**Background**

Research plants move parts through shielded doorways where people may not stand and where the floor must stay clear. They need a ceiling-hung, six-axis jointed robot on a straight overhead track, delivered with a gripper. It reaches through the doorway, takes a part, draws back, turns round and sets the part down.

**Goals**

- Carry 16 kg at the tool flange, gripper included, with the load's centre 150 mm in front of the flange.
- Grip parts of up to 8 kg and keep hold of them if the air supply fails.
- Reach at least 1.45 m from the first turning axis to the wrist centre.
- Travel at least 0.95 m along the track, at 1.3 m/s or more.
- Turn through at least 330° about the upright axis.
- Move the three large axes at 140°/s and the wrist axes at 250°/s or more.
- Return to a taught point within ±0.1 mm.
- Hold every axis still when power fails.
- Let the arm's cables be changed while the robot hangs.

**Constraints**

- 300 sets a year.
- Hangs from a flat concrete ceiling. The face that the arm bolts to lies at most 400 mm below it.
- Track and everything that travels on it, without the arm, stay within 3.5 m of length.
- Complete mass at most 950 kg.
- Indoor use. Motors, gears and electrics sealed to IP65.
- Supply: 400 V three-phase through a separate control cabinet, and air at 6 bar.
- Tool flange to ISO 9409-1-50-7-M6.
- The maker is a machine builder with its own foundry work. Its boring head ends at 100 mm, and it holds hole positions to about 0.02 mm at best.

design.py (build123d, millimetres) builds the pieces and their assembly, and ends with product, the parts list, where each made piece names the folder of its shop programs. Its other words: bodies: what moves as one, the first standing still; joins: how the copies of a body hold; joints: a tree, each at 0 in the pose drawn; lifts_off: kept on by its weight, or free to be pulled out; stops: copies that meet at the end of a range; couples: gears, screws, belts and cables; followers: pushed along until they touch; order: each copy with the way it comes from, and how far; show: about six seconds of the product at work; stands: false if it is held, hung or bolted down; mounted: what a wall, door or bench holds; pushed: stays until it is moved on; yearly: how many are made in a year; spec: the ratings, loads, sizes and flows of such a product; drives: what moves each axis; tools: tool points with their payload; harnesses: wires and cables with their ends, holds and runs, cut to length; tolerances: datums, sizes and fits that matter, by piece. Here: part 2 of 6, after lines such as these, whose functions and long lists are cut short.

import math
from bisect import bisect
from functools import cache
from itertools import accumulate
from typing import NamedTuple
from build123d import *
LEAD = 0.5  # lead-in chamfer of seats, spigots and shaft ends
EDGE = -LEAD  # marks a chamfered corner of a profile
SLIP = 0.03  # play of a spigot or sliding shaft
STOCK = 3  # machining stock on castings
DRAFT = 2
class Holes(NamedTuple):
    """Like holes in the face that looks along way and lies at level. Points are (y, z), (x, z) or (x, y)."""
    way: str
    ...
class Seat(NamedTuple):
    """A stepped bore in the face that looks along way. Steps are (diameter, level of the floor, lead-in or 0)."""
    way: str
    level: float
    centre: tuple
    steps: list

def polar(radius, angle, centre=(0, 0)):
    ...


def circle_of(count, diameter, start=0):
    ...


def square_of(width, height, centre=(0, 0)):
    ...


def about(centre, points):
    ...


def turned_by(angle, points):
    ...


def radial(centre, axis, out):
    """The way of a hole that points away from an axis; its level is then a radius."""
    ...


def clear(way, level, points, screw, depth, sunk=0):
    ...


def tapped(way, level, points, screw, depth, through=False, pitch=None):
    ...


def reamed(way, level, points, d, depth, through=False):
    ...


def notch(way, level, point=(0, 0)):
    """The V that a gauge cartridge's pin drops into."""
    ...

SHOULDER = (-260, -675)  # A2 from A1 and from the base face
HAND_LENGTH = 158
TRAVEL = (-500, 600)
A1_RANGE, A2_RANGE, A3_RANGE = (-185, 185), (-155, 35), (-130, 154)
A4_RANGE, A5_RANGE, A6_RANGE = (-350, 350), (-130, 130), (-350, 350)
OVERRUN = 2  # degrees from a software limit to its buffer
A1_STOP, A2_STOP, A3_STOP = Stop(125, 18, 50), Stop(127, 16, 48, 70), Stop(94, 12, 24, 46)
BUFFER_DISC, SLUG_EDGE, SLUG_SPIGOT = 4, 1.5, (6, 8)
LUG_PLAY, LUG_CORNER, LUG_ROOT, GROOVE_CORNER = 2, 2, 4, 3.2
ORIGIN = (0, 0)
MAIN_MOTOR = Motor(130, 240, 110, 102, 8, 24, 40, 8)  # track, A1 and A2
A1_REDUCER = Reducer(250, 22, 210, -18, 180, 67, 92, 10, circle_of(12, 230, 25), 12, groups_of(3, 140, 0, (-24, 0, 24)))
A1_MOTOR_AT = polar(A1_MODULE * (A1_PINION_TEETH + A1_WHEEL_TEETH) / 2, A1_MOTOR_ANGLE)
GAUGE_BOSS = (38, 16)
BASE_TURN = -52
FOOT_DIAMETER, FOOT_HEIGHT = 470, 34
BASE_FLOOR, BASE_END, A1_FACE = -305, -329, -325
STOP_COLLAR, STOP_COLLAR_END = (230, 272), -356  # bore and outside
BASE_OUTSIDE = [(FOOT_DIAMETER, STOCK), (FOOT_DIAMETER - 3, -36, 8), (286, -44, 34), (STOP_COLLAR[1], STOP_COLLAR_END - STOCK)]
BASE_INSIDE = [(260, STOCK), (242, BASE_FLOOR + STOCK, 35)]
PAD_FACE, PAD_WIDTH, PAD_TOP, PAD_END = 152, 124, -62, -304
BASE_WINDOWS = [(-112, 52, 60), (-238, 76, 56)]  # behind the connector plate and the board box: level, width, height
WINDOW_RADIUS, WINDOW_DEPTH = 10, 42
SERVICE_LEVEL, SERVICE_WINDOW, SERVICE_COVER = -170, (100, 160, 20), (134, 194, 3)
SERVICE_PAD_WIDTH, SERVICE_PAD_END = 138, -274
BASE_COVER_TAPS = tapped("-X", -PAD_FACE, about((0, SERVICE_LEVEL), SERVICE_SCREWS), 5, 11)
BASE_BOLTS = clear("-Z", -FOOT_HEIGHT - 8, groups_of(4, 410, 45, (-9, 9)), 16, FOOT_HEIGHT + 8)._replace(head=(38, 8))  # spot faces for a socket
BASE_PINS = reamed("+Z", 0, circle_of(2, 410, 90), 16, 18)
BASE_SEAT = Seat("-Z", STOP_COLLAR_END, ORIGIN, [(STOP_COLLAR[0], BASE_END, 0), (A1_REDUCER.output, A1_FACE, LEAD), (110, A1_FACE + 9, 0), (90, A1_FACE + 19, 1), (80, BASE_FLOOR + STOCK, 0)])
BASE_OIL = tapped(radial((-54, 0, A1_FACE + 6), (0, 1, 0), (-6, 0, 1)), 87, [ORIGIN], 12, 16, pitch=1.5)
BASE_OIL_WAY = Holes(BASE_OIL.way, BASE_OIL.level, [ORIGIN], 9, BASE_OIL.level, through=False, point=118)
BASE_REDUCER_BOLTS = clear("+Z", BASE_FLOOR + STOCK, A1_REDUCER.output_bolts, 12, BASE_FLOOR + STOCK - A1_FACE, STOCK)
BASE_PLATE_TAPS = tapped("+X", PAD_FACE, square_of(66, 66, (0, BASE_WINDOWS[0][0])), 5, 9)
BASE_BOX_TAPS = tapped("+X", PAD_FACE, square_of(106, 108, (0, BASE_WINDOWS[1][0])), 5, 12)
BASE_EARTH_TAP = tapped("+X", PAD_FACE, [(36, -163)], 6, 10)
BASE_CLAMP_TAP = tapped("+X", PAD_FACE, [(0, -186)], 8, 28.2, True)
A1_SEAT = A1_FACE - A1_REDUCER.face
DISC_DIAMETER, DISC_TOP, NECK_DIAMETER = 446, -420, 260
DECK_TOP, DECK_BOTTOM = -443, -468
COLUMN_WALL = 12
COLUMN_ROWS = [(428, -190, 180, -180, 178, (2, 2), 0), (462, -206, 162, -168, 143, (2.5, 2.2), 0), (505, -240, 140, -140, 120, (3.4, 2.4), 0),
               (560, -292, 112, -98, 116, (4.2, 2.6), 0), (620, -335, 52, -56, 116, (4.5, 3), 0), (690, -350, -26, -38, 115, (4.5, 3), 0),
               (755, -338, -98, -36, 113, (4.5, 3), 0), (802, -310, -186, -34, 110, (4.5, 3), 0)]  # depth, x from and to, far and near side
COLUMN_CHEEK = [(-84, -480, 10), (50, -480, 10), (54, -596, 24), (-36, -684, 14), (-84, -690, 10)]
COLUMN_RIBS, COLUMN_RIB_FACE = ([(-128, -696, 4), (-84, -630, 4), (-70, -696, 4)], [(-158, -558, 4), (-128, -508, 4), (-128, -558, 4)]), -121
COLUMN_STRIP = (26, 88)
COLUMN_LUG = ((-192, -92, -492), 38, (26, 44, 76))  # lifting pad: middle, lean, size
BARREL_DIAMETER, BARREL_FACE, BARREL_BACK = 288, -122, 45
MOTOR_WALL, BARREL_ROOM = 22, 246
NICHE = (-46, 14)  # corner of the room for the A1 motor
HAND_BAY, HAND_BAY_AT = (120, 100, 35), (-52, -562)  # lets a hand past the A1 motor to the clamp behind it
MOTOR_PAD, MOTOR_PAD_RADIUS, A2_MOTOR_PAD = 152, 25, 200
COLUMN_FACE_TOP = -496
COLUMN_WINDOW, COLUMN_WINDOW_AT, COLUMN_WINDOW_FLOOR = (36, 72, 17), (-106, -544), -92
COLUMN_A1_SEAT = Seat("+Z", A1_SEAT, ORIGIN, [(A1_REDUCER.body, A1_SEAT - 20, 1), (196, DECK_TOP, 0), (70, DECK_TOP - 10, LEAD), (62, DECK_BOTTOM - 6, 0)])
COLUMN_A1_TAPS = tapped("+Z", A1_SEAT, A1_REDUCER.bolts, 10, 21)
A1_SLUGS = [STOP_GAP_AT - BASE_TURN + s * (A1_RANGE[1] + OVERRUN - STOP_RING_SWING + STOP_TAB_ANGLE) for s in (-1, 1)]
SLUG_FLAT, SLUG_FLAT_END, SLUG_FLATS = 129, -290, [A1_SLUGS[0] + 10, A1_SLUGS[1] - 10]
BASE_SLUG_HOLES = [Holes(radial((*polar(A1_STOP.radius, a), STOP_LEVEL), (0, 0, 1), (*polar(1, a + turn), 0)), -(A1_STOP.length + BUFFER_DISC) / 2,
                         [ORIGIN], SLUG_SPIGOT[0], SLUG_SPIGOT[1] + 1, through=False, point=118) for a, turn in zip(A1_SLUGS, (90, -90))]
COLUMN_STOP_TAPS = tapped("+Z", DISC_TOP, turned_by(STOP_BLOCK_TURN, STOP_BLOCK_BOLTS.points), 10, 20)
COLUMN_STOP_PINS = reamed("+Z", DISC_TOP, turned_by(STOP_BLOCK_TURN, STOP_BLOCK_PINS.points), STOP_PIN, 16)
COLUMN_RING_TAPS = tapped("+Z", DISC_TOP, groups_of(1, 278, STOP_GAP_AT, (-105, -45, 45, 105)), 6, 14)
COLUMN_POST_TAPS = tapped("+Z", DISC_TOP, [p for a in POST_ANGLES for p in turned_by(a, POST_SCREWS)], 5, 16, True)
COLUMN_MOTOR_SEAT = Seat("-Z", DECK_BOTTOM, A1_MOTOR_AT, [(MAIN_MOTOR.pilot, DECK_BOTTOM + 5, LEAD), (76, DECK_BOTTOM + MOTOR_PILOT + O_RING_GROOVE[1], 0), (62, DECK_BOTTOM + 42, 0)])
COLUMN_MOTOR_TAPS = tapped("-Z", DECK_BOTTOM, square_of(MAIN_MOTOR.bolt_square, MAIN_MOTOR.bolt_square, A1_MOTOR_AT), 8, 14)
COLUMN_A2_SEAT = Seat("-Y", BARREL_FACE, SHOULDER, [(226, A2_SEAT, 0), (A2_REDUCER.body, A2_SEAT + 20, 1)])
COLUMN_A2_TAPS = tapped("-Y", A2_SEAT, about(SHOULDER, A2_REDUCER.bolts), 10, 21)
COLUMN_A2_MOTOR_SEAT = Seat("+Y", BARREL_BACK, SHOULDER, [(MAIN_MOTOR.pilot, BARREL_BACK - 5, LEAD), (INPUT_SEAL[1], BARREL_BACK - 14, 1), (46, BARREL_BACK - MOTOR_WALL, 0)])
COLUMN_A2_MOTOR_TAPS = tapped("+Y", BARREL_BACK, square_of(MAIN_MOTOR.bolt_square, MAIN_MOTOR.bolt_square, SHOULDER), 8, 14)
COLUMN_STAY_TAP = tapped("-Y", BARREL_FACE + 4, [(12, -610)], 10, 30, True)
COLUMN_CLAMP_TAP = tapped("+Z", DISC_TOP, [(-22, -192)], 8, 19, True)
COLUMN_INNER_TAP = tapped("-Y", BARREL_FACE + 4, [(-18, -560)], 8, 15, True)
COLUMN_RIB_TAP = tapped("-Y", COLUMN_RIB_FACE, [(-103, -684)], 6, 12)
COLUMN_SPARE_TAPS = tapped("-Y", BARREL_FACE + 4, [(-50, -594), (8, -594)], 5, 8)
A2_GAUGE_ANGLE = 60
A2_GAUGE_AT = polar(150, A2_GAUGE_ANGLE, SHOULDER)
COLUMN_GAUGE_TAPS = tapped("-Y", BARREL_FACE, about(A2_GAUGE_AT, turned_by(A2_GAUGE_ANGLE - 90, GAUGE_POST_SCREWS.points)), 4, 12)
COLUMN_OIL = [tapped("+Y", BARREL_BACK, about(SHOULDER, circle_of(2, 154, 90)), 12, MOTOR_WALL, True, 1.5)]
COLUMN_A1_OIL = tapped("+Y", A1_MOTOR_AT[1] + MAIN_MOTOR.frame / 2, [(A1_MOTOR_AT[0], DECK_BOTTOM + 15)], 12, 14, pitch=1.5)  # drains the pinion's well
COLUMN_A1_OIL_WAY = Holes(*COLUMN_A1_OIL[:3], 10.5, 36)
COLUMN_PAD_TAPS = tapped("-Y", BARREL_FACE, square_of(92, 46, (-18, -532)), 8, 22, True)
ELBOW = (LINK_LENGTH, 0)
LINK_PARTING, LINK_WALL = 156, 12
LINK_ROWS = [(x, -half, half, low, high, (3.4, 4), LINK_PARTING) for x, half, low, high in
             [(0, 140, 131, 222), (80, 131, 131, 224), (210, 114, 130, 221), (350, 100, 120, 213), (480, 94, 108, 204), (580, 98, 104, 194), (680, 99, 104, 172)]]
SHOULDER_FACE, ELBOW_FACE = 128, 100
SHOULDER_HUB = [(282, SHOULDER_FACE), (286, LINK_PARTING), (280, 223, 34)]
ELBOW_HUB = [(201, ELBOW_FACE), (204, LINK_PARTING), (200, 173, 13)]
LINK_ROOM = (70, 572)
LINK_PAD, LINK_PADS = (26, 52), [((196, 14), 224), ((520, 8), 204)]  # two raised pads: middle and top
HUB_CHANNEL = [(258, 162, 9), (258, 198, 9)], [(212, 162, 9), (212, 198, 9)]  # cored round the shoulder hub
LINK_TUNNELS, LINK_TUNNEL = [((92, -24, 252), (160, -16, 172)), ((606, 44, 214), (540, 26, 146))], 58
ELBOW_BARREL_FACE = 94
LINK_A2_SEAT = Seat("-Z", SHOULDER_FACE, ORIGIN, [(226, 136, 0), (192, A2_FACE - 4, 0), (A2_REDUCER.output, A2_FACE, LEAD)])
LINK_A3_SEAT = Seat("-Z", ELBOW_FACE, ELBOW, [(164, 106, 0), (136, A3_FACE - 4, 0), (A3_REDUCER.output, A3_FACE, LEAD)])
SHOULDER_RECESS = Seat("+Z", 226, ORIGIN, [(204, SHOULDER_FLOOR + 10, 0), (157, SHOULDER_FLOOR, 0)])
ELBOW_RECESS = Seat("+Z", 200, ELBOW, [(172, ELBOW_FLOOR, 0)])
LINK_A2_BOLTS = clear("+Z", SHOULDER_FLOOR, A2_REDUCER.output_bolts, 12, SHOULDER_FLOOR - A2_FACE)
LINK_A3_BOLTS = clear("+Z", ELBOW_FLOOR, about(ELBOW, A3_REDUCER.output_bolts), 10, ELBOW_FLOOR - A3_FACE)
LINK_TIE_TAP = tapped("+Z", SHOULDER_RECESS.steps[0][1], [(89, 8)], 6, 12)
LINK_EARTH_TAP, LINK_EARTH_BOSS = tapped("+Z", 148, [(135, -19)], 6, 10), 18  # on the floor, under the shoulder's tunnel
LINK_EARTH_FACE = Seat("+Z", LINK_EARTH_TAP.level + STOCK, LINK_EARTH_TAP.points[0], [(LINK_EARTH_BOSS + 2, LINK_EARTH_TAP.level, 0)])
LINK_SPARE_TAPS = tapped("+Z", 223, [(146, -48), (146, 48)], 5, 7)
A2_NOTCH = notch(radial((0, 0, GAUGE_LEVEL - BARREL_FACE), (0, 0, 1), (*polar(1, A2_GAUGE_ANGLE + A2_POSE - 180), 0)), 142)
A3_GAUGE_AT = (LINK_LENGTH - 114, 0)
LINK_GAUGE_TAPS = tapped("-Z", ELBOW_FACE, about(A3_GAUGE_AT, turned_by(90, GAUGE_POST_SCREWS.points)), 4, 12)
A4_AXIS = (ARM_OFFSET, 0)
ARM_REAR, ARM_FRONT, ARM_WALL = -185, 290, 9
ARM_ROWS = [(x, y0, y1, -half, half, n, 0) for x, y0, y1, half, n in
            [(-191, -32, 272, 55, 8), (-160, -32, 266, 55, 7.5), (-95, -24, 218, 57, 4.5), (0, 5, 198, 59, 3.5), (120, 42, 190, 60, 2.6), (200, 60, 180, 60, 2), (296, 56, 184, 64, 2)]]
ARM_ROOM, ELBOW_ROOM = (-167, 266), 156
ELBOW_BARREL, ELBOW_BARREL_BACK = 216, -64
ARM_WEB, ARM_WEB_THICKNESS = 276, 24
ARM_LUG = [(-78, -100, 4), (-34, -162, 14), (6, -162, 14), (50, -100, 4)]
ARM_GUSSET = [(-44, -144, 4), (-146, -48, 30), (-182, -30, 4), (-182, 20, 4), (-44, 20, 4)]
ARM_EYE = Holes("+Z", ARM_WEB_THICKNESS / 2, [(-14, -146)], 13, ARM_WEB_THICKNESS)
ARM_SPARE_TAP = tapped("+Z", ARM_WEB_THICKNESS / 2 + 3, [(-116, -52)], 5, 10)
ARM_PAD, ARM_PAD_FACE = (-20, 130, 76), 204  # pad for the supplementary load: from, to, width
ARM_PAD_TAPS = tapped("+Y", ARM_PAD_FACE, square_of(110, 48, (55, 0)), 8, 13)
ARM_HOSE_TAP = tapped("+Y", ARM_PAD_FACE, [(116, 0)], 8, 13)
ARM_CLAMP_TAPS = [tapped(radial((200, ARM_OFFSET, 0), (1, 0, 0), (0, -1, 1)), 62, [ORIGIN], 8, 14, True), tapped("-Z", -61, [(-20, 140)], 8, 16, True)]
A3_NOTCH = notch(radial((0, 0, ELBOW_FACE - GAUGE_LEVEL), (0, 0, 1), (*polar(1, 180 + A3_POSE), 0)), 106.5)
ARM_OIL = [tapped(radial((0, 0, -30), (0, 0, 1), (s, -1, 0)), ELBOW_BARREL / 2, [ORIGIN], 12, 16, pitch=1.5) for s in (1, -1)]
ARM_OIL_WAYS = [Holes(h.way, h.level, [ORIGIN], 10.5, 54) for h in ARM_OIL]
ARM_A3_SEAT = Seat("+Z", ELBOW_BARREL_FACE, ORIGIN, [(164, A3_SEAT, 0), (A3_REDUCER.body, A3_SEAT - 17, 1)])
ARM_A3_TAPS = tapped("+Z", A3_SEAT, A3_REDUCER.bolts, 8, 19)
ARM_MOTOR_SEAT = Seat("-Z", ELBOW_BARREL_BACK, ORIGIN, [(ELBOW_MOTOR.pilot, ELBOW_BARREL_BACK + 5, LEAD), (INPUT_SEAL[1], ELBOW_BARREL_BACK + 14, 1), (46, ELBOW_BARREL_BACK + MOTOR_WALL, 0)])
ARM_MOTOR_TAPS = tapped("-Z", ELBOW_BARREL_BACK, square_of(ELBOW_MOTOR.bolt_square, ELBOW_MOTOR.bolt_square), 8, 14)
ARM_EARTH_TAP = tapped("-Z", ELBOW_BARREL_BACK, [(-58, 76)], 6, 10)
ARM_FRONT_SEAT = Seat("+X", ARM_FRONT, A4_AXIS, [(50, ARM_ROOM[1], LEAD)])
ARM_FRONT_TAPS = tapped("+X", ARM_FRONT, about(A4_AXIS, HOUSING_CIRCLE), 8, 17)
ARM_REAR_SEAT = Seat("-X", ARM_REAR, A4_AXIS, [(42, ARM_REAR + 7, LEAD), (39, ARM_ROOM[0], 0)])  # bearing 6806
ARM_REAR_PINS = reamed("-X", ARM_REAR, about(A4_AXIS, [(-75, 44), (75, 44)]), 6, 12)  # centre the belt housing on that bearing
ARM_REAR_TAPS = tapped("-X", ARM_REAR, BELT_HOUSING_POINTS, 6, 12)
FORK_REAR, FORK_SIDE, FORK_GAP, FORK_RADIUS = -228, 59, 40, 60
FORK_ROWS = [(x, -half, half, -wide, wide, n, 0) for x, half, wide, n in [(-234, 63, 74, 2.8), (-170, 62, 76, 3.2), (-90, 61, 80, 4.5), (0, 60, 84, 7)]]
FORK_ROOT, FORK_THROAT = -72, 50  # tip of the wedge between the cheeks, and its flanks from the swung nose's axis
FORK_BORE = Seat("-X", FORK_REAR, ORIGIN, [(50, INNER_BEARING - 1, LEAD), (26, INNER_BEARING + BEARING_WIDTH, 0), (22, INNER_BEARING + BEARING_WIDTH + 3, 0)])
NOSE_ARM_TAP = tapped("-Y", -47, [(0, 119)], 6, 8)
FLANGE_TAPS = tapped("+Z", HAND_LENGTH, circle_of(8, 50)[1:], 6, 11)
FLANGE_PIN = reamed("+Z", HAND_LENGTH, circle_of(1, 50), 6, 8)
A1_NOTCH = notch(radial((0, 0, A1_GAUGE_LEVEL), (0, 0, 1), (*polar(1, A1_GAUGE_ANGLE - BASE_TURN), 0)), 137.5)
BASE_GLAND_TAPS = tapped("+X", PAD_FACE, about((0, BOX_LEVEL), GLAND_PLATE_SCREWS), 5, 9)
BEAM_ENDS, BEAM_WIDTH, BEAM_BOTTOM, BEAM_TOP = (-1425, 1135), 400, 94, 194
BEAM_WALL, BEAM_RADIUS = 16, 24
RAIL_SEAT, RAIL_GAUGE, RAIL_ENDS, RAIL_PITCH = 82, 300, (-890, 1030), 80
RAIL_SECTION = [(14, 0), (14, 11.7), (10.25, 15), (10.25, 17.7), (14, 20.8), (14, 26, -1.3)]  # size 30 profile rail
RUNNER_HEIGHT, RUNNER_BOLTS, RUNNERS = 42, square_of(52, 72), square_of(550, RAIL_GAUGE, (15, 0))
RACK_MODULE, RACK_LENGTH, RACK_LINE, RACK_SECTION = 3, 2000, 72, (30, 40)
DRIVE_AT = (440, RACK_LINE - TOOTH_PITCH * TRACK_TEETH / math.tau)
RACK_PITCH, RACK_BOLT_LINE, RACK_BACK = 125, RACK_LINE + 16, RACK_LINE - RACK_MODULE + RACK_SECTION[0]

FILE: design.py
RAIL_STRIP = ((RAIL_ENDS[1] - RAIL_ENDS[0]) // 2, RAIL_PITCH, RAIL_SECTION[0][0])  # length, pitch of the holes, their place from the shoulder
RACK_STRIP = (RACK_LENGTH // 2, RACK_PITCH, RACK_BACK - RACK_BOLT_LINE)
BEAM_SIDE_LEVEL = 136  # of the holes in its sides
BEAM_EARTH_TAP, BEAM_CLAMP_TAP = (tapped("+Y", BEAM_WIDTH / 2, [(x, BEAM_SIDE_LEVEL)], d, BEAM_WALL, True) for x, d in ((-1000, 6), (-890, 8)))
END_PLATE = 10
HANGERS, HANGER_BAR = (-1330, 1040), (120, 560, 20)
HANGER_BOLTS = clear("+Z", HANGER_BAR[2], square_of(70, 300), 12, HANGER_BAR[2])
# Eight studs of class 8.8 bend over 59 of free thread: 31 MPa at the drive's peak thrust, 132 MPa in a stop on the buffer
STUD, STUD_SPACING, STUD_ROW, STUD_LENGTH = 20, 60, 245, 180
STUD_NUT, LOCK_NUT, STUD_WASHER = (30, 18), (30, 10), (21, 37, 3)  # ISO 4032, ISO 4035 and ISO 7089
HANGER_STUDS = clear("+Z", HANGER_BAR[2], square_of(STUD_SPACING, 2 * STUD_ROW), STUD, HANGER_BAR[2])
BEAM_HANGER_TAPS = tapped("+Z", BEAM_TOP, [p for x in HANGERS for p in about((x, 0), HANGER_BOLTS.points)], 12, BEAM_WALL, True)
CEILING_PLATE, CEILING_LEVEL, CEILING_PLATE_AT = (236, 196, 20), 342, (0, 46)  # its middle from the stud block's
CEILING_ANCHORS = clear("-Z", 0, square_of(186, 76, (0, 82)), 16, CEILING_PLATE[2])
STUD_BLOCK = (140, 50, 30)
STUD_BLOCK_TAPS = tapped("-Z", -STUD_BLOCK[2], circle_of(2, STUD_SPACING), STUD, STUD_BLOCK[2], True)
STUD_BLOCK_BOLTS = clear("-Z", -STUD_BLOCK[2], circle_of(2, 112), 12, STUD_BLOCK[2], 13)
CEILING_TAPS = tapped("-Z", 0, STUD_BLOCK_BOLTS.points, 12, CEILING_PLATE[2], True)
JACK_LUG, JACK_LUG_AT = (50, 12, 50), -38
JACK_TAP = tapped("-Y", JACK_LUG_AT - JACK_LUG[1] / 2, [(0, -20)], 10, JACK_LUG[1], True)
CARRIAGE_ENDS, CARRIAGE_HALF, CARRIAGE_PLATE = (-335, 365), 300, 20
SKIM, SLOT_PLAY = 2, 0.2  # depth of the seats that are milled in both sides of the plate; play of a block in its slot
PAD_SEAT, CARRIAGE_CORE = CARRIAGE_PLATE - 2 * SKIM, CARRIAGE_PLATE - SKIM
FOOT_SEAT, GEARBOX_SEAT = (250, FOOT_DIAMETER + 4), 182
TONGUE_END, TONGUE_SIDES = 520, (-60, 130)
CARRIAGE_OUTLINE = [(CARRIAGE_ENDS[0], -CARRIAGE_HALF), (CARRIAGE_ENDS[1], -CARRIAGE_HALF), (CARRIAGE_ENDS[1], -170, 30), (TONGUE_END, TONGUE_SIDES[0], 30),
                    (TONGUE_END, TONGUE_SIDES[1], 30), (CARRIAGE_ENDS[1], 220, 30), (CARRIAGE_ENDS[1], CARRIAGE_HALF), (CARRIAGE_ENDS[0], CARRIAGE_HALF)]
CARRIAGE_BASE_TAPS = tapped("-Z", 0, turned_by(BASE_TURN, BASE_BOLTS.points), 16, CARRIAGE_CORE, True)
CARRIAGE_PINS = reamed("-Z", 0, turned_by(BASE_TURN, BASE_PINS.points), 16, CARRIAGE_CORE, True)
CARRIAGE_RUNNER_BOLTS = clear("-Z", -SKIM, [p for at in RUNNERS for p in about(at, RUNNER_BOLTS)], 10, CARRIAGE_CORE, 11)
GEARBOX, GEARBOX_PILOT, GEARBOX_SHAFT, GEARBOX_KEY, GEARBOX_INPUT = 130, 80, 32, 10, 115
MESH_SLIDE, MESH_JACK = 1, DRIVE_AT[1] - GEARBOX / 2 + 5  # a jack bolt pushes the gearbox toward the rack until 0.08 of backlash is left at the tightest place
CARRIAGE_DRIVE_SEAT = Seat("-Z", 0, DRIVE_AT, [(GEARBOX_PILOT + MESH_SLIDE, CARRIAGE_CORE, LEAD)])
CARRIAGE_DRIVE_TAPS = tapped("-Z", 0, square_of(108, 108, DRIVE_AT), 8, CARRIAGE_CORE, True)
CARRIAGE_RING_TAP = tapped("-Z", -SKIM, [(-35, 270)], 8, CARRIAGE_PLATE, True)
CARRIAGE_CLAMP_TAP = tapped("-Z", -SKIM, [(-226, -262)], 8, CARRIAGE_CORE, True)
RUNNER_PAD, PAD_SLOTS = (80, 96, RAIL_SEAT - RUNNER_HEIGHT - PAD_SEAT), sorted({x for x, _ in RUNNERS})
RUNNER_PAD_HOLES = clear("+Z", RUNNER_PAD[2], RUNNER_BOLTS, 10, RUNNER_PAD[2])
CHEEK_PLATE = 12
CHEEK_OUTLINE = [(-335, -30, 8), (365, -30, 8), (365, 104, 8), (-358, 104, 8), (-358, 58, 8), (-335, 50, 8)]
EDGE_TRIM = (-130, 40)  # where the cables cross the cheek
CHEEK_BOLTS = [(x, PAD_SEAT / 2) for x in (-232, -76, 80, 262)]
CHEEK_WASHER, GUIDE_WASHER = (10.5, 30, 2.5), (8.4, 16, 1.6)  # ISO 7093 and ISO 7089
CARRIAGE_CHEEK_TAPS = [tapped(way, s * CARRIAGE_HALF, CHEEK_BOLTS, 10, 21) for way, s in (("-Y", -1), ("+Y", 1))]
HATCHES, HATCH, HATCH_OPENING = [(-142, 24), (-10, 36)], (96, 92, 3), (60, 30, 8)  # to the grease nipples
HATCH_SCREWS = square_of(44, 66)
CHEEK_HATCH_TAPS = tapped("+Z", CHEEK_PLATE, [p for at in HATCHES for p in about(at, HATCH_SCREWS)], 6, CHEEK_PLATE, True)
CHEEK_CLAMP_TAP = tapped("+Z", CHEEK_PLATE, [(-320, -16), (-250, -16), (150, -16)], 8, CHEEK_PLATE, True)
TRACK_PINION_HUB, TRACK_PINION_LEVELS = 56, (26, 42, 75)
TRACK_PINION_SCREW = tapped("-X", -TRACK_PINION_HUB / 2, [(0, 33)], 6, 13, True)
# 414 kg at 1.47 m/s, the drive's spin and its thrust bring 715 J; a shock absorber takes them in 50 mm at 17 kN, with runners and pinion still engaged
BUFFER_THREAD, BUFFER_PITCH, BUFFER_LENGTH, BUFFER_REACH, BUFFER_STROKE = 45, 1.5, 195, 72, 50
LOCK_RING = (57, 9)  # one on each side of the post
STRIKER, STRIKER_AT = (RUNNER_PAD[0], 80, 60), (PAD_SLOTS[1], -54)  # keyed in the slot of the runner pads
STRIKER_TAPS = tapped("-Z", 0, square_of(54, 54), 10, 22)
CARRIAGE_STRIKER_BOLTS = CARRIAGE_RUNNER_BOLTS._replace(points=about(STRIKER_AT, STRIKER_TAPS.points))
BUFFER_POST = (60, 80, 72)
BUFFER_POSTS = [(STRIKER_AT[0] + end + s * (STRIKER[0] / 2 + BUFFER_REACH + BUFFER_POST[0] / 2), STRIKER_AT[1]) for end, s in zip(TRAVEL, (-1, 1))]
BUFFER_BORE = Holes("+X", BUFFER_POST[0] / 2, [(0, -41)], BUFFER_THREAD + 0.5, BUFFER_POST[0])
TRACK_NOTCH = notch("-Z", -BUFFER_POST[2], (25, 0))
TRACK_GAUGE = tapped("-Z", -SKIM, about(BUFFER_POSTS[0], TRACK_NOTCH.points), 6, CARRIAGE_PLATE, True)
TRAY_START, TRAY_TOP, TRAY_SHEET, TRAY_EDGE, TRAY_LEG = -851, 30, 3, 296, 150
TRAY_ENDS = {-1: 520, 1: -650}  # under the chain's moving strand and under its fixed one
TRAY_SCREWS = {s: [(x, BEAM_SIDE_LEVEL) for x in range(TRAY_START + 25, TRAY_ENDS[s], pitch)] for s, pitch in ((-1, 330), (1, 150))}
BEAM_TRAY_TAPS = [tapped(way, s * BEAM_WIDTH / 2, TRAY_SCREWS[s], 6, BEAM_WALL, True) for way, s in (("-Y", -1), ("+Y", 1))]
LOOP_TRAY_CENTRE, GUIDE_SECTION = -1340, (16, 25)
GUIDE_TAPS = {s: tapped("-Z", TRAY_TOP, [(x, s * (TRAY_EDGE - GUIDE_SECTION[0] / 2)) for x in range(-1135, end - 10, 88)], 8, 15) for s, end in TRAY_ENDS.items()}
LOOP_TRAY_POINTS = square_of(80, 90, (-915, 0))  # inside the chain's loop at every place of the carriage
BEAM_LOOP_TAPS = tapped("-Z", BEAM_BOTTOM, LOOP_TRAY_POINTS, 8, BEAM_WALL, True)
BEAM_COVER_END, BEAM_COVER_FACE, BEAM_COVER_LEVELS, BEAM_COVER_SHEET = -642, -215, (78, 215), 3
BEAM_COVER_NOTCH = (HANGERS[0] + HANGER_BAR[0] / 2 + 10, BEAM_TOP - 4)  # under the hanger bar
BEAM_COVER_FLANGE = -145
BEAM_COVER_TAPS = tapped("+Z", BEAM_TOP, [(x, -160) for x in range(-1230, BEAM_COVER_END, 280)], 6, BEAM_WALL, True)
CHAIN_RADIUS, CHAIN_ENDS = 250, (-750, -170)  # fixed and moving end
CHAIN_SECTION, CHAIN_WALL, CHAIN_PITCH = (52, 45), 2.5, 56
# the bend moves half as far as the carriage, and reaches the tray's end when the buffer is pressed home
CHAIN_BEND = LOOP_TRAY_CENTRE - TRAY_EDGE + CHAIN_RADIUS + (CHAIN_SECTION[0] + BUFFER_STROKE - TRAVEL[0]) / 2
CHAIN_LEVEL = TRAY_TOP + CHAIN_SECTION[1] / 2
CHAIN_END_LENGTH, CHAIN_GRIP = 30, 35
CHEEK_CHAIN_HOLES = clear("+Z", CHEEK_PLATE, [(CHAIN_ENDS[1] + u, 90) for u in (7, 23)], 6, CHEEK_PLATE)
CHAIN_ANCHOR_POINTS = [(CHAIN_ENDS[0] + CHAIN_END_LENGTH / 2, CHAIN_RADIUS + v) for v in (-20, 20)]
# The hose package parts from the track at a coupler behind the near cheek
COUPLER, COUPLER_AT, COUPLER_LUGS, COUPLER_GLAND, COUPLER_ENTRY = (94, 48, 56), (240, 60), 110, (40, 22), 22  # each half: length, width, height
CHEEK_COUPLER_HOLES = clear("+Z", CHEEK_PLATE, about(COUPLER_AT, [(-30, 20), (30, 20)]), 6, CHEEK_PLATE)
COUPLER_TAPS = [tapped("-Y", -COUPLER[1] / 2, about([-v for v in COUPLER_AT], CHEEK_COUPLER_HOLES.points), 6, 10),
                tapped("+Z", COUPLER[2], circle_of(2, COUPLER_LUGS), 6, 10, True)]

# ---------------------------------------------------------------- tool: Z along A6, X toward the fitting block

ADAPTER_FACE = 199
UNION, UNION_CORE, UNION_RING = 106, 78, (162, 182)  # rotary feed-through: across, its spindle, levels of its standing ring
ADAPTER_OUTSIDE = [(31.5 - SLIP, HAND_LENGTH - 5, EDGE), (31.5 - SLIP, HAND_LENGTH), (84, HAND_LENGTH, -1), (84, UNION_RING[0]), (UNION_CORE, UNION_RING[0]),
                   (UNION_CORE, UNION_RING[1]), (UNION, UNION_RING[1], -1), (UNION, ADAPTER_FACE, -1)]
TORQUE_ARM = (94, 18, 12)  # rear end, width, thickness
TORQUE_ARM_TAP = tapped("-Y", NOSE_ARM_TAP.level - TORQUE_ARM[2], [(0, 102)], 8, 10)
ADAPTER_INSIDE = [(22, HAND_LENGTH - 5), (22, 170), (64, 170), (64, ADAPTER_FACE, EDGE)]
ADAPTER_BOLTS = clear("-Z", HAND_LENGTH, FLANGE_TAPS.points, 6, 12)
ADAPTER_PIN = reamed("-Z", HAND_LENGTH, FLANGE_PIN.points, 6, 12, True)
ADAPTER_TAPS = tapped("+Z", ADAPTER_FACE, square_of(64, 56), 6, 14)
STRAP_SHEET = 6
STRAP_OUTLINE = [(-48, -42, 10), (48, -42, 10), (80, -20, 20), (225, -20, 8), (225, 20, 8), (80, 20, 20), (48, 42, 10), (-48, 42, 10)]
FITTING_BLOCK = ((170, 262), (-30, 30), (95, ADAPTER_FACE))
BLOCK_TAPS = tapped("+Z", ADAPTER_FACE, [(184, 0), (212, 0)], 6, 12)
AIR_THREAD, AIR_PITCH = 9.73, 0.907  # ISO 228 G1/8
AIR_LEVELS, AIR_CROSSING = (110, 131, 152, 173), 218
BLOCK_INLETS = tapped("-X", FITTING_BLOCK[0][0], [(0, z) for z in AIR_LEVELS], AIR_THREAD, 9, pitch=AIR_PITCH)
BLOCK_SPARES = tapped("+Y", FITTING_BLOCK[1][1], [(AIR_CROSSING, z) for z in AIR_LEVELS], AIR_THREAD, 9, pitch=AIR_PITCH)
BLOCK_OUTLETS = tapped("-Y", FITTING_BLOCK[1][0], BLOCK_SPARES.points[2:], AIR_THREAD, 9, pitch=AIR_PITCH)
BLOCK_PASSAGES = [Holes(h.way, h.level, h.points, 6, depth, through=False) for h, depth in ((BLOCK_INLETS, 54), (BLOCK_SPARES, 35), (BLOCK_OUTLETS, 27))]
SENSOR_BOX = ((200, 264), (-22, 22), (63, FITTING_BLOCK[2][0]))
UNION_INLETS, UNION_OUTLETS = ([tapped(radial((0, 0, level), (0, 0, 1), (*polar(1, a), 0)), UNION / 2, [ORIGIN], AIR_THREAD, 8, pitch=AIR_PITCH) for a in angles]
                               for level, angles in ((171.5, (239, 217, 195, 173, 305)), (190.5, range(-24, -121, -24))))  # four for air, then the socket
BLOCK_BOX_TAPS = tapped("-Z", FITTING_BLOCK[2][0], [(232, 0), (254, 0)], 4, 9)
GRIPPER, JAW, JAW_AT, JAW_STROKE = (112, 72, 74), (30, 26, 26), 30, 10
GRIPPER_PORTS = tapped("-X", -GRIPPER[0] / 2, [(-14, 22), (14, 22)], AIR_THREAD, 9, pitch=AIR_PITCH)
JAW_TAPS = tapped("+Z", JAW[2] / 2, [(8, -7), (8, 7)], 5, 10)
FINGER_OUTLINE, FINGER_WIDTH = [(-15, 0), (15, 0), (15, 8), (-1, 8, 4.5), (-1, 40), (-7, 56), (-15, 56)], 26
FINGER_PAD = (FINGER_WIDTH, 40, 2)  # rubber, friction 0.6: two jaws of 550 N hold 660 N


# ---------------------------------------------------------------- features


def spot(way, level, point=ORIGIN):
    """The point of the face that looks along way, in space."""
    place = list(point)
    place.insert("XYZ".index(way[1]), level)
    return Vector(*place)


def toward(way):
    return spot(way, 1 if way[0] == "+" else -1)


def face_plane(way, level, point=ORIGIN):
    if isinstance(way, Plane):
        return Plane(way.from_local_coords((*point, level)), way.x_dir, way.z_dir)
    return Plane(spot(way, level, point), (0, 1, 0) if way[1] == "X" else (1, 0, 0), toward(way))


def chamfered(points):
    """A closed row of corners with each chamfered one replaced by its two ends."""
    out = []
    for before, p, after in zip([points[-1], *points], points, [*points[1:], points[0]]):
        cut = len(p) > 2 and p[2] < 0
        out += [tuple(p[i] - (q[i] - p[i]) * p[2] / math.dist(p[:2], q[:2]) for i in (0, 1)) for q in (before, after)] if cut else [p]
    return out


def outline(points, plane=Plane.XY):
    """A sketch through corners (u, v), (u, v, radius) or (u, v, -chamfer)."""
    points = chamfered(points)
    if sum(a[0] * b[1] - b[0] * a[1] for a, b in zip(points, [*points[1:], points[0]])) < 0:
        points = points[::-1]
    with BuildSketch(plane) as sketch:
        Polygon(*[p[:2] for p in points], align=None)
        for corner in (p for p in points if len(p) > 2):
            fillet(sketch.vertices().sort_by_distance((*corner[:2], 0))[0], corner[2])
    return sketch.sketch


def turned(outside, inside=None, plane=Plane.XY, mode=Mode.ADD):
    """Revolves about the plane's normal. Both profiles are (diameter, level) or (diameter, level, radius), from the same end."""
    inside = inside or [(0, outside[0][1]), (0, outside[-1][1])]
    half = outline([(p[0] / 2, *p[1:]) for p in [*outside, *inside[::-1]]], Plane(plane.origin, plane.x_dir, -plane.y_dir))
    revolve(half, Axis(plane.origin, plane.z_dir), mode=mode)


def rod(d, start, end, mode=Mode.ADD):
    start, end = Vector(start), Vector(end)
    with Locations(Plane(start, z_dir=end - start)):
        Cylinder(d / 2, (end - start).length, align=(Align.CENTER, Align.CENTER, Align.MIN), mode=mode)


def pad(way, level, centre, width, height, thickness, radius=0, taper=0, mode=Mode.ADD):
    """A rectangle on a face, extruded out of it, or into it if the thickness is negative."""
    with BuildSketch(face_plane(way, level, centre)) as sketch:
        RectangleRounded(width, height, radius) if radius else Rectangle(width, height)
    extrude(sketch.sketch, thickness, taper=taper, mode=mode)

def block(x, y, z, mode=Mode.ADD):
    with Locations((min(x), min(y), min(z))):
        Box(*(abs(b - a) for a, b in (x, y, z)), align=Align.MIN, mode=mode)


def hexagon(flats, level, height, mode=Mode.ADD):
    with BuildSketch(Plane.XY.offset(level)) as sketch:
        RegularPolygon(flats / 2, 6, major_radius=False)
    extrude(sketch.sketch, height, mode=mode)


def drill_size(holes):
    """Diameter of the drill, and the depth that its full diameter reaches."""
    if holes.kind == "tap":
        return round(round((holes.d - holes.pitch) * 20) / 20, 2), holes.depth + (0 if holes.through else 2 * holes.pitch)
    if holes.kind == "ream":
        return round(holes.d, 1) - 0.25, holes.depth + (0 if holes.through else 1)
    return holes.d, holes.depth


def drill(*patterns):
    """Cuts hole patterns, with their counterbores and drill points."""
    for holes in patterns:
        core, deep = drill_size(holes)
        profile = [(holes.head[0], 0), (holes.head[0], -holes.head[1]), (holes.d, -holes.head[1])] if holes.head else [(holes.d, 0)]
        profile.append((holes.d, -holes.depth))
        if deep > holes.depth:
            profile += [(core, -holes.depth), (core, -deep)]
        with BuildPart(mode=Mode.PRIVATE) as tool:
            turned(profile, [(0, 0), (0, -deep - (0 if holes.through else core / 2 * math.tan(math.radians(90 - holes.point / 2))))])
        with Locations(*[face_plane(holes.way, holes.level, p) for p in holes.points]):
            add(tool.part, mode=Mode.SUBTRACT)


def bore(*seats):
    """Cuts stepped bores with their lead-ins."""
    for seat in seats:
        sign, top, profile = (1 if seat.way[0] == "+" else -1), 0, []
        for d, level, lead in seat.steps:
            floor = (level - seat.level) * sign
            profile += [(d + 2 * lead, top), (d, top - lead), (d, floor)] if lead else [(d, top), (d, floor)]
            top = floor
        turned(profile, plane=face_plane(seat.way, seat.level, seat.centre), mode=Mode.SUBTRACT)


def cast_pocket(seat, steps, more=()):
    """The drafted pocket that a casting has where the first steps of a seat will be bored."""
    sign, top, profile = (1 if seat.way[0] == "+" else -1), STOCK + 1, []
    for d, level in [*[(d - 2 * STOCK, level + sign * STOCK) for d, level, _ in seat.steps[:steps]], *more]:
        floor = (level - seat.level) * sign
        profile += [(d, top), (d - 2 * (top - floor) * math.tan(math.radians(DRAFT)), floor, 3)]
        top = floor
    turned(profile, plane=face_plane(seat.way, seat.level, seat.centre), mode=Mode.SUBTRACT)


def oil_room(seat, d, floor):
    """The cored room behind a reducer's seat, which widens to d past the tapped holes."""
    (flange, level, _), (pilot, *_) = seat.steps
    shelf, end = STOCK - abs(level - seat.level), -abs(floor - seat.level)
    with BuildPart() as room:
        turned([(flange - 2 * STOCK, 10), (flange - 2 * STOCK, shelf, 3), (pilot - 2 * STOCK, shelf), (pilot - 2 * STOCK, shelf - 34), (d, shelf - 38, 6), (d, end, 8)], plane=face_plane(*seat[:3]))
    return room.part


def segment(bore_d, d, angles, past=0, corner=0, plane=Plane.XY):
    """A piece of a ring. Its ends are parallel to the radii at two angles, and lie past beyond them."""
    with BuildSketch(plane) as sketch:
        with BuildLine():
            arcs = []
            for radius in (bore_d / 2, d / 2):
                more = math.degrees(math.asin(past / radius))
                arcs.append(ThreePointArc(*[polar(radius, a) for a in (min(angles) - more, sum(angles) / 2, max(angles) + more)]))
            for end in (0, 1):
                Line(arcs[0] @ end, arcs[1] @ end)
        make_face()
        if corner:
            fillet(sketch.vertices(), corner)
    return sketch.sketch


def half_slug(stop):
    """Half the length of a slug with its buffer disc."""
    return (stop.length + BUFFER_DISC) / 2


def lug_reach(stop):
    """The angle from the middle of a lug to the middle of the slug that it touches."""
    return math.degrees((stop.lug / 2 + half_slug(stop)) / stop.radius)


def stop_angles(limits, stop):
    """Where the middles of the two slugs lie in a stop groove."""
    return limits[0] - OVERRUN - lug_reach(stop), limits[1] + OVERRUN + lug_reach(stop)


A2_SLUGS = sorted(-a for a in stop_angles(A2_RANGE, A2_STOP))
A3_SLUGS = [180 + a for a in stop_angles(A3_RANGE, A3_STOP)]


def groove_size(stop):
    """Both the width and the depth of a stop groove."""
    return stop.slug + 2 * LUG_PLAY


def groove_outline(plane, stop, slugs, inset=0):
    width = groove_size(stop) - 2 * inset
    return segment(2 * stop.radius - width, 2 * stop.radius + width, slugs, half_slug(stop) - inset, max(GROOVE_CORNER - inset, 0), plane)


def stop_groove(plane, stop, slugs):
    extrude(groove_outline(plane, stop, slugs), groove_size(stop), dir=-plane.z_dir, mode=Mode.SUBTRACT)


def stop_lug(plane, stop, gap):
    """A drafted lug whose root is rounded into a foot that lies flush with the plane."""
    angles, height = [180 - lug_reach(stop), 180 + lug_reach(stop)], gap + groove_size(stop) - LUG_PLAY

    def slice_at(level, grow):
        width = stop.slug + 2 * grow
        return segment(2 * stop.radius - width, 2 * stop.radius + width, angles, grow - half_slug(stop), LUG_CORNER + grow, Plane.XY.offset(level))

    with BuildPart(mode=Mode.PRIVATE) as lug:
        loft([slice_at(-10, LUG_ROOT + 1.5), slice_at(0, LUG_ROOT + 1)], ruled=True)
        loft([slice_at(0, 0), slice_at(height, -height * math.tan(math.radians(1.2)))], ruled=True)
        fillet(lug.faces().filter_by(Plane.XY).sort_by(Axis.Z)[1].inner_wires()[0].edges(), LUG_ROOT)
    add(plane * lug.part)


def gauge_boss(plane, turn, height):
    with BuildSketch(plane) as sketch:
        RectangleRounded(*GAUGE_BOSS, 5, rotation=turn)
    extrude(sketch.sketch, height, taper=DRAFT)


def drafted_ends(first, last, reach):
    """Trims a casting that is parted on z = 0 to two drafted end faces."""
    lean = reach * math.tan(math.radians(DRAFT))
    extrude(outline([(first, 0), (first + lean, -reach), (last - lean, -reach), (last, 0), (last - lean, reach), (first + lean, reach)], Plane.XZ), 500, both=True, mode=Mode.INTERSECT)


def section(x, y0, y1, z0, z1, n, mid, slope, side, spans):
    """The outline across X at x: y0 to y1 wide at height mid, z0 to z1 high. n: 2 an ellipse, 3 full, 6 nearly square; (above, below) if they differ. Both halves lean in from mid by slope, the draft."""
    y, half, edges = (y0 + y1) / 2, (y1 - y0) / 2, []
    for high, power in zip((z1 - mid, z0 - mid), n if isinstance(n, tuple) else (n, n)):
        if abs(high) < 1e-6:
            edges.append(Edge.make_line((x, y1, mid), (x, y0, mid)))
            continue
        lean = min(slope * abs(high), 0.6 * half)
        turns = [k * math.pi / 400 for k in range(401)]
        rise = [abs(math.sin(t)) ** (2 / power) if 0 < k < 400 else 0 for k, t in enumerate(turns)]
        fine = [Vector(x, y + (half - lean * r) * math.copysign(abs(math.cos(t)) ** (2 / power), math.cos(t)), mid + high * r) for t, r in zip(turns, rise)]
        run = [0, *accumulate((b - a).length for a, b in zip(fine, fine[1:]))]
        spots = [(bisect(run, s := run[-1] * k / spans) - 1, s) for k in range(1, spans)]
        points = [fine[0], *(fine[i] + (fine[i + 1] - fine[i]) * ((s - run[i]) / (run[i + 1] - run[i])) for i, s in spots), fine[-1]]
        ways = [Vector(0, -lean, way * high).normalized() * (run[-1] / spans) for way in (1, -1)]
        edges.append(Edge.make_spline(points, ways, parameters=list(range(spans + 1)), scale=False))
    return Wire([edges[side < 0], Edge.make_line((x, y0, mid), (x, y1, mid))] if side else edges)


def rounded(s, depth, how):
    """Rows that close the end s over depth: a "dome", a barrel about "y" or "z" (which narrows at its tip, for draft), or "flat" with an edge of that radius."""
    x, y0, y1, z0, z1, n, mid = s
    y, out = (y0 + y1) / 2, []
    for f in (0.12, 0.2, 0.3, 0.4, 0.5, 0.6, 0.7, 0.8, 0.87, 0.93, 0.97, 0.99, 1):
        fy, fz = {"dome": (f, f), "y": (1, f), "z": (f, 1 - (1 - f) ** 4 * 1.3), "flat": (1, 1)}[how]
        edge = abs(depth) * (1 - f) * (how == "flat")
        out.append((x + depth * (1 - math.sqrt(1 - f * f)), y + (y0 - y) * fy + edge, y + (y1 - y) * fy - edge, mid + (z0 - mid) * fz + edge, mid + (z1 - mid) * fz - edge, n, mid))
    return out


def even(rows):
    """Rows at even steps, on curves that pass through the given ones and never overshoot them: a loft through uneven sections bulges."""
    flat = [(*r[:5], *(r[5] if isinstance(r[5], tuple) else (r[5], r[5])), r[6]) for r in rows]
    steps = [math.hypot(b[0] - a[0], max(abs(v - u) for u, v in zip(a[1:5], b[1:5]))) for a, b in zip(flat, flat[1:])]
    rates = [[(v - u) / h for u, v in zip(a, b)] for a, b, h in zip(flat, flat[1:], steps)]
    slopes = [rates[0], *([2 * p * q / (p + q) if p * q > 0 else 0 for p, q in zip(a, b)] for a, b in zip(rates, rates[1:])), rates[-1]]
    out, count = [], min(max(round(sum(steps) / 15), 20), 40)
    for i in range(count):
        s, k = i * sum(steps) / (count - 1), 0
        while k < len(steps) - 1 and s > steps[k]:
            s, k = s - steps[k], k + 1
        t, h = s / steps[k], steps[k]
        r = [(1 + 2 * t) * (1 - t) ** 2 * a + t * (1 - t) ** 2 * h * p + t * t * (3 - 2 * t) * b + t * t * (t - 1) * h * q for a, b, p, q in zip(flat[k], flat[k + 1], slopes[k], slopes[k + 1])]
        out.append((*r[:5], (r[5], r[6]), r[7]))
    return out


def laid(rows, wall, start, end, past):
    rows = [(*r[:5], r[5] if len(r) > 5 else 2.5, r[6] if len(r) > 6 else (r[3] + r[4]) / 2) for r in rows]
    if wall:
        slope = lambda k, i: (rows[min(k + 1, len(rows) - 1)][i] - rows[max(k - 1, 0)][i]) / (rows[min(k + 1, len(rows) - 1)][0] - rows[max(k - 1, 0)][0])
        rows = [(r[0], *(r[i] + wall * math.hypot(1, slope(k, i)) * (1 if i % 2 else -1) for i in range(1, 5)), *r[5:]) for k, r in enumerate(rows)]
    for way, how in ((1, start), (-1, end)):
        first, rest = (rows[0], rows[1:]) if way > 0 else (rows[-1], rows[-2::-1])
        first = (first[0] + way * (wall if how else -past * bool(wall)), *first[1:])
        rows = ((rounded(first, way * max(how[0] - wall, 1), how[1]) if how else [first]) + rest)[::way]
    return even(rows)


def body(rows, wall=0.0, start=None, end=None, side=0, past=1.0, draft=1.5, at=Plane.XY, spans=12):
    """A smooth solid along X through rows (x, y0, y1, z0, z1, n, mid); n and mid may be left off; mid = z0 (a flat bottom) is for solid bodies with square or dome ends only.
    start, end: (depth, "dome", "y", "z" or "flat") closes that end inside the first or last x, round or with an edge radius, and the next row lies further in than depth; None cuts it square and leaves it open.
    With wall: the room inside, which runs past an open end. side: 1 or -1 gives only what lies above or below mid; a room then reaches 1 past it, so that a half shell is the one less the other. at: where X, Y and Z lie."""
    rows = [(*r[:6], r[6] - side * bool(wall)) for r in laid(rows, wall, start, end, past)]
    near = [(rows[max(k - 1, 0)], rows[min(k + 1, len(rows) - 1)]) for k in range(len(rows))]
    steep = [min(math.hypot(1, max(abs(b[1] - a[1]), abs(b[2] - a[2])) / (b[0] - a[0])), 4) for a, b in near]
    return Solid.make_loft([at * section(*r, math.tan(math.radians(draft)) * s, side, spans) for r, s in zip(rows, steep)])


# ---------------------------------------------------------------- castings


@cache
def base_casting():
    with BuildPart() as base:
        turned(BASE_OUTSIDE)
        for side, width, end in ((1, PAD_WIDTH, PAD_END), (-1, SERVICE_PAD_WIDTH, SERVICE_PAD_END)):
            reach = PAD_FACE + STOCK - end * math.tan(math.radians(1.2))
            pad("-Z", -10, (side * reach / 2, 0), reach, width + 12, -10 - end, 6, 1.2)
        cast_pocket(BASE_SEAT, 1)
        turned(BASE_INSIDE, mode=Mode.SUBTRACT)
    return base.part


def base_windows():
    with BuildPart() as windows:
        for level, width, height in BASE_WINDOWS:
            pad("+X", PAD_FACE + 15, (0, level), width, height, -15 - WINDOW_DEPTH, WINDOW_RADIUS)
    return windows.part


def service_window():
    with BuildPart() as window:
        pad("-X", -PAD_FACE - 15, (0, SERVICE_LEVEL), *SERVICE_WINDOW[:2], -15 - WINDOW_DEPTH, SERVICE_WINDOW[2])
    return window.part


def collar_gap(plane, inset=0):
    return segment(STOP_COLLAR[0] - 30 + 2 * inset, STOP_COLLAR[1] + 30 - 2 * inset, A1_SLUGS, half_slug(A1_STOP) - inset, max(11 - inset, 0), plane)


def make_base():
    with BuildPart() as base:
        add(base_casting())
        block((-300, 300), (-300, 300), (0, STOP_COLLAR_END), Mode.INTERSECT)
        for side in (1, -1):
            block((side * PAD_FACE, side * 200), (-100, 100), (PAD_TOP, BASE_END), Mode.SUBTRACT)
        add([base_windows(), service_window()], mode=Mode.SUBTRACT)
        bore(BASE_SEAT)
        extrude(collar_gap(Plane.XY.offset(BASE_END)), BASE_END - STOP_COLLAR_END, dir=(0, 0, -1), mode=Mode.SUBTRACT)
        for angle in SLUG_FLATS:
            pad(Plane.XY.rotated((0, 0, angle)), BASE_END, (SLUG_FLAT + 10, 0), 20, 104, SLUG_FLAT_END - BASE_END, mode=Mode.SUBTRACT)
        drill(BASE_BOLTS, BASE_PINS, *BASE_SLUG_HOLES, BASE_REDUCER_BOLTS, BASE_PLATE_TAPS, BASE_BOX_TAPS, BASE_GLAND_TAPS, BASE_COVER_TAPS)
        drill(BASE_EARTH_TAP, BASE_CLAMP_TAP, BASE_OIL, BASE_OIL_WAY, A1_NOTCH)
    return base.part


COLUMN_LOFT = Plane((0, 0, 0), (0, 0, -1), (0, -1, 0))


@cache
def column_outside():
    with BuildPart() as column:
        # disc and neck, their tops drafted from the parting
        for top, profile in ((DISC_TOP, [(DISC_DIAMETER, DISC_TOP + 12), (DISC_DIAMETER, DISC_TOP - 11, 5), (300, DISC_TOP - 20)]),
                             (A1_SEAT, [(NECK_DIAMETER + 2 * STOCK, A1_SEAT + 12), (NECK_DIAMETER + 2 * STOCK, DISC_TOP)])):
            edge = profile[0][0] / 2 + 1
            turned(profile)
            extrude(outline([(-edge, top + 2), (0, top + 2 + edge / 45), (edge, top + 2), (edge, top + 20), (-edge, top + 20)], Plane.YZ), edge, both=True, mode=Mode.SUBTRACT)
        add(body(COLUMN_ROWS, at=COLUMN_LOFT))
        turned([(BARREL_DIAMETER - 4, BARREL_FACE - STOCK), (BARREL_DIAMETER + 2, 0), (BARREL_DIAMETER - 2, BARREL_BACK + STOCK, 10)], plane=face_plane("+Y", 0, SHOULDER))
        # pad of the A1 motor
        pad("+Y", 0, (A1_MOTOR_AT[0], DECK_BOTTOM + 18), MAIN_MOTOR.frame + 12, 50, A1_MOTOR_AT[1] + MAIN_MOTOR.frame / 2, 6, 1.2)
        # flat cheek with the two strips for a fork pocket, its ribs, and the lifting pad
        extrude(outline(COLUMN_CHEEK, Plane.XZ), -BARREL_FACE - 4, taper=1.5)
        for rib in COLUMN_RIBS:
            extrude(outline(rib, Plane.XZ.offset(100)), -COLUMN_RIB_FACE - 100, taper=3)
        for x in sorted({x for x, _ in COLUMN_PAD_TAPS.points}):
            pad("-Y", -105, (x, -528), *COLUMN_STRIP, -BARREL_FACE + STOCK - 105, 9, 4)
        gauge_boss(face_plane("-Y", -105, A2_GAUGE_AT), A2_GAUGE_ANGLE - 90, -BARREL_FACE + STOCK - 105)
        with BuildPart(mode=Mode.PRIVATE) as lug:
            pad("-Y", 60, ORIGIN, COLUMN_LUG[2][0] + 6, COLUMN_LUG[2][2] + 6, 60 + 8, 10, DRAFT)
        add(Pos(COLUMN_LUG[0]) * Rot(0, COLUMN_LUG[1], 0) * lug.part)
    return column.part


@cache
def shoulder_hollow():
    return oil_room(COLUMN_A2_SEAT, BARREL_ROOM, BARREL_BACK - MOTOR_WALL)


@cache
def column_niche():
    """The room for the A1 motor, which is also the core's main print."""
    with BuildPart() as niche:
        block((NICHE[0], 220), (NICHE[1], 220), (DECK_BOTTOM - STOCK, -740))
        pad("+Y", NICHE[1], HAND_BAY_AT, *HAND_BAY[:2], 150, HAND_BAY[2])
    return niche.part


@cache
def column_hollow():
    with BuildPart() as hollow:
        add(body(COLUMN_ROWS, COLUMN_WALL, at=COLUMN_LOFT))
        block((-235, 200), (-200, 200), (DECK_TOP, -720), Mode.INTERSECT)
        # the deck under the reducer and over the A1 motor
        rod(A1_REDUCER.body + COLUMN_WALL, (0, 0, DECK_TOP), (0, 0, DECK_BOTTOM - STOCK), Mode.SUBTRACT)
        block((-100, 200), (0, 200), (DECK_TOP, DECK_BOTTOM - STOCK), Mode.SUBTRACT)
        rod(BARREL_ROOM + 2 * COLUMN_WALL, spot("+Y", -200, SHOULDER), spot("+Y", 200, SHOULDER), Mode.SUBTRACT)
        rod(BARREL_DIAMETER, spot("+Y", -200, SHOULDER), spot("+Y", BARREL_FACE + groove_size(A2_STOP) + 18, SHOULDER), Mode.SUBTRACT)
        add(column_niche())
        turned([(190, A1_SEAT + 30), (190, DECK_TOP + STOCK, 4), (56, DECK_TOP + STOCK), (56, DECK_BOTTOM - 10)])
    return hollow.part


def make_column():
    with BuildPart() as column:
        add(column_outside())
        add([column_hollow(), shoulder_hollow()], mode=Mode.SUBTRACT)
        turned([(500, A1_SEAT + 20), (500, DISC_TOP), (NECK_DIAMETER, DISC_TOP), (NECK_DIAMETER, A1_SEAT)], mode=Mode.SUBTRACT)
        block((-420, 70), (BARREL_FACE, -200), (COLUMN_FACE_TOP, -840), Mode.SUBTRACT)
        rod(A2_MOTOR_PAD, spot("+Y", BARREL_BACK, SHOULDER), spot("+Y", 150, SHOULDER), Mode.SUBTRACT)
        pad("-Z", DECK_BOTTOM, A1_MOTOR_AT, MOTOR_PAD, MOTOR_PAD, 10, MOTOR_PAD_RADIUS, mode=Mode.SUBTRACT)
        bore(COLUMN_A1_SEAT, COLUMN_MOTOR_SEAT, COLUMN_A2_SEAT, COLUMN_A2_MOTOR_SEAT)
        pad("-Y", COLUMN_WINDOW_FLOOR, COLUMN_WINDOW_AT, *COLUMN_WINDOW[:2], COLUMN_WINDOW_FLOOR - BARREL_FACE, COLUMN_WINDOW[2], mode=Mode.SUBTRACT)
        stop_groove(face_plane("-Y", BARREL_FACE, SHOULDER), A2_STOP, A2_SLUGS)
        drill(COLUMN_A1_TAPS, COLUMN_RING_TAPS, COLUMN_STOP_TAPS, COLUMN_STOP_PINS, COLUMN_POST_TAPS, COLUMN_MOTOR_TAPS, COLUMN_A2_TAPS, COLUMN_A2_MOTOR_TAPS, COLUMN_PAD_TAPS)
        drill(COLUMN_STAY_TAP, COLUMN_RIB_TAP, COLUMN_SPARE_TAPS, COLUMN_CLAMP_TAP, COLUMN_INNER_TAP, COLUMN_GAUGE_TAPS, *COLUMN_OIL, COLUMN_A1_OIL, COLUMN_A1_OIL_WAY)
    return column.part


@cache
def link_outside():
    with BuildPart() as link:
        add(body(LINK_ROWS))
        turned(SHOULDER_HUB)
        turned(ELBOW_HUB, plane=face_plane("+Z", 0, ELBOW))
        for at, top in LINK_PADS:
            pad("+Z", top - 8, at, *LINK_PAD, 8, 8, 12)
        stop_lug(face_plane("-Z", SHOULDER_FACE), A2_STOP, SHOULDER_FACE + BARREL_FACE)
        stop_lug(face_plane("-Z", ELBOW_FACE, ELBOW), A3_STOP, ELBOW_FACE - ELBOW_BARREL_FACE)
        gauge_boss(face_plane("-Z", ELBOW_FACE + 8, A3_GAUGE_AT), 90, 8 + STOCK)
        cast_pocket(LINK_A2_SEAT, 1, [(LINK_A2_SEAT.steps[1][0] - 2 * STOCK, LINK_PARTING - 1)])
        cast_pocket(LINK_A3_SEAT, 2)
        cast_pocket(SHOULDER_RECESS, 2)
        cast_pocket(ELBOW_RECESS, 0, [(ELBOW_RECESS.steps[0][0] - 2 * STOCK, LINK_PARTING + 1)])
    return link.part


@cache
def link_hollow():
    with BuildPart() as hollow:
        add(body(LINK_ROWS, LINK_WALL))
        block(LINK_ROOM, (-200, 200), (0, 300), Mode.INTERSECT)
        rod(HUB_CHANNEL[0][0][0] - 18, (0, 0, 0), (0, 0, 300), Mode.SUBTRACT)
        rod(LINK_EARTH_BOSS, spot("+Z", 0, *LINK_EARTH_TAP.points), spot("+Z", LINK_EARTH_TAP.level + STOCK, *LINK_EARTH_TAP.points), Mode.SUBTRACT)
        turned(*HUB_CHANNEL)
        for mouth, end in LINK_TUNNELS:
            rod(LINK_TUNNEL, mouth, end)
    return hollow.part


def make_link_arm():
    with BuildPart() as link:
        add(link_outside())
        add(link_hollow(), mode=Mode.SUBTRACT)
        pad("-Z", ELBOW_FACE, A3_GAUGE_AT, *GAUGE_BOSS[::-1], STOCK, mode=Mode.SUBTRACT)
        bore(LINK_A2_SEAT, LINK_A3_SEAT, SHOULDER_RECESS, ELBOW_RECESS, LINK_EARTH_FACE)
        drill(LINK_A2_BOLTS, LINK_A3_BOLTS, LINK_TIE_TAP, LINK_EARTH_TAP, LINK_SPARE_TAPS, LINK_GAUGE_TAPS, A2_NOTCH)
    return link.part


@cache
def arm_outside():
    with BuildPart() as arm:
        add(body(ARM_ROWS, draft=DRAFT, spans=24))
        drafted_ends(ARM_REAR - STOCK - 2, ARM_FRONT + STOCK + 2, 100)
        turned([(ELBOW_BARREL - 4, ELBOW_BARREL_BACK - STOCK, 10), (ELBOW_BARREL, 0), (ELBOW_BARREL - 4, ELBOW_BARREL_FACE + STOCK)])
        turned([(ARM_WEB - 2, -ARM_WEB_THICKNESS / 2 - 3, 5), (ARM_WEB, 0), (ARM_WEB - 2, ARM_WEB_THICKNESS / 2 + 3, 5)])
        load_pad = [(ARM_PAD[0], 150), (ARM_PAD[1], 150), (ARM_PAD[1], ARM_PAD_FACE + STOCK + 1, 4), (ARM_PAD[0], ARM_PAD_FACE + STOCK + 1, 4)]
        for corners, half in ((ARM_LUG, ARM_WEB_THICKNESS / 2), (ARM_GUSSET, ARM_WEB_THICKNESS / 2 - 2), (load_pad, ARM_PAD[2] / 2)):
            extrude(outline(corners), half, both=True, taper=DRAFT)
    return arm.part


@cache
def elbow_hollow():
    return oil_room(ARM_A3_SEAT, ELBOW_ROOM, ELBOW_BARREL_BACK + MOTOR_WALL)


@cache
def arm_hollow():
    with BuildPart() as hollow:
        add(body(ARM_ROWS, ARM_WALL))
        block(ARM_ROOM, (-100, 300), (-100, 100), Mode.INTERSECT)
        rod(ELBOW_ROOM + 20, (0, 0, -100), (0, 0, 100), Mode.SUBTRACT)
        turned([(34, ARM_REAR - 20), (34, ARM_ROOM[0] + 5), (44, ARM_ROOM[0] + 10), (44, ARM_FRONT + 20)], plane=face_plane("+X", 0, A4_AXIS))
    return hollow.part

def make_arm():
    with BuildPart() as arm:
        add(arm_outside())
        add([arm_hollow(), elbow_hollow()], mode=Mode.SUBTRACT)
        block((ARM_REAR, ARM_FRONT), (-200, 300), (ELBOW_BARREL_BACK, ELBOW_BARREL_FACE), Mode.INTERSECT)
        block((ARM_PAD[0] - 2, ARM_PAD[1] + 2), (ARM_PAD_FACE, 230), (-60, 60), Mode.SUBTRACT)
        bore(ARM_A3_SEAT, ARM_MOTOR_SEAT, ARM_FRONT_SEAT, ARM_REAR_SEAT)
        stop_groove(face_plane("+Z", ELBOW_BARREL_FACE), A3_STOP, A3_SLUGS)
        drill(ARM_EYE, ARM_PAD_TAPS, ARM_A3_TAPS, ARM_MOTOR_TAPS, ARM_FRONT_TAPS, ARM_REAR_TAPS, ARM_REAR_PINS)
        drill(ARM_HOSE_TAP, ARM_SPARE_TAP, ARM_EARTH_TAP, *ARM_CLAMP_TAPS, A3_NOTCH, *ARM_OIL, *ARM_OIL_WAYS)
    return arm.part


@cache
def fork_outside():
    side = FORK_SIDE + STOCK
    with BuildPart() as fork:
        add(body(FORK_ROWS))
        turned([(2 * FORK_RADIUS - 3, -side - 1), (2 * FORK_RADIUS + 1, 0), (2 * FORK_RADIUS - 3, side + 1)])
        drafted_ends(FORK_REAR - STOCK - 2, 100, side)
    return fork.part


def fork_throat(reach):
    """The outline of the room that the hand swings in."""
    flank = math.radians(180 - A5_RANGE[1] - OVERRUN)
    back = -(FORK_THROAT + reach * math.cos(flank)) / math.sin(flank)
    tip = (-FORK_ROOT * math.sin(flank) - FORK_THROAT) / math.cos(flank)
    return [(back, -reach), (reach, -reach), (reach, reach), (back, reach), (FORK_ROOT, tip, 6), (FORK_ROOT, -tip, 6)]


@cache
def fork_hollow():
    with BuildPart() as hollow:
        extrude(outline(fork_throat(FORK_RADIUS + 12)), FORK_GAP, both=True)
        rod(FORK_BORE.steps[0][0] - 2 * STOCK, (FORK_REAR - 20, 0, 0), (FORK_BORE.steps[0][1] - 43, 0, 0))
    return hollow.part
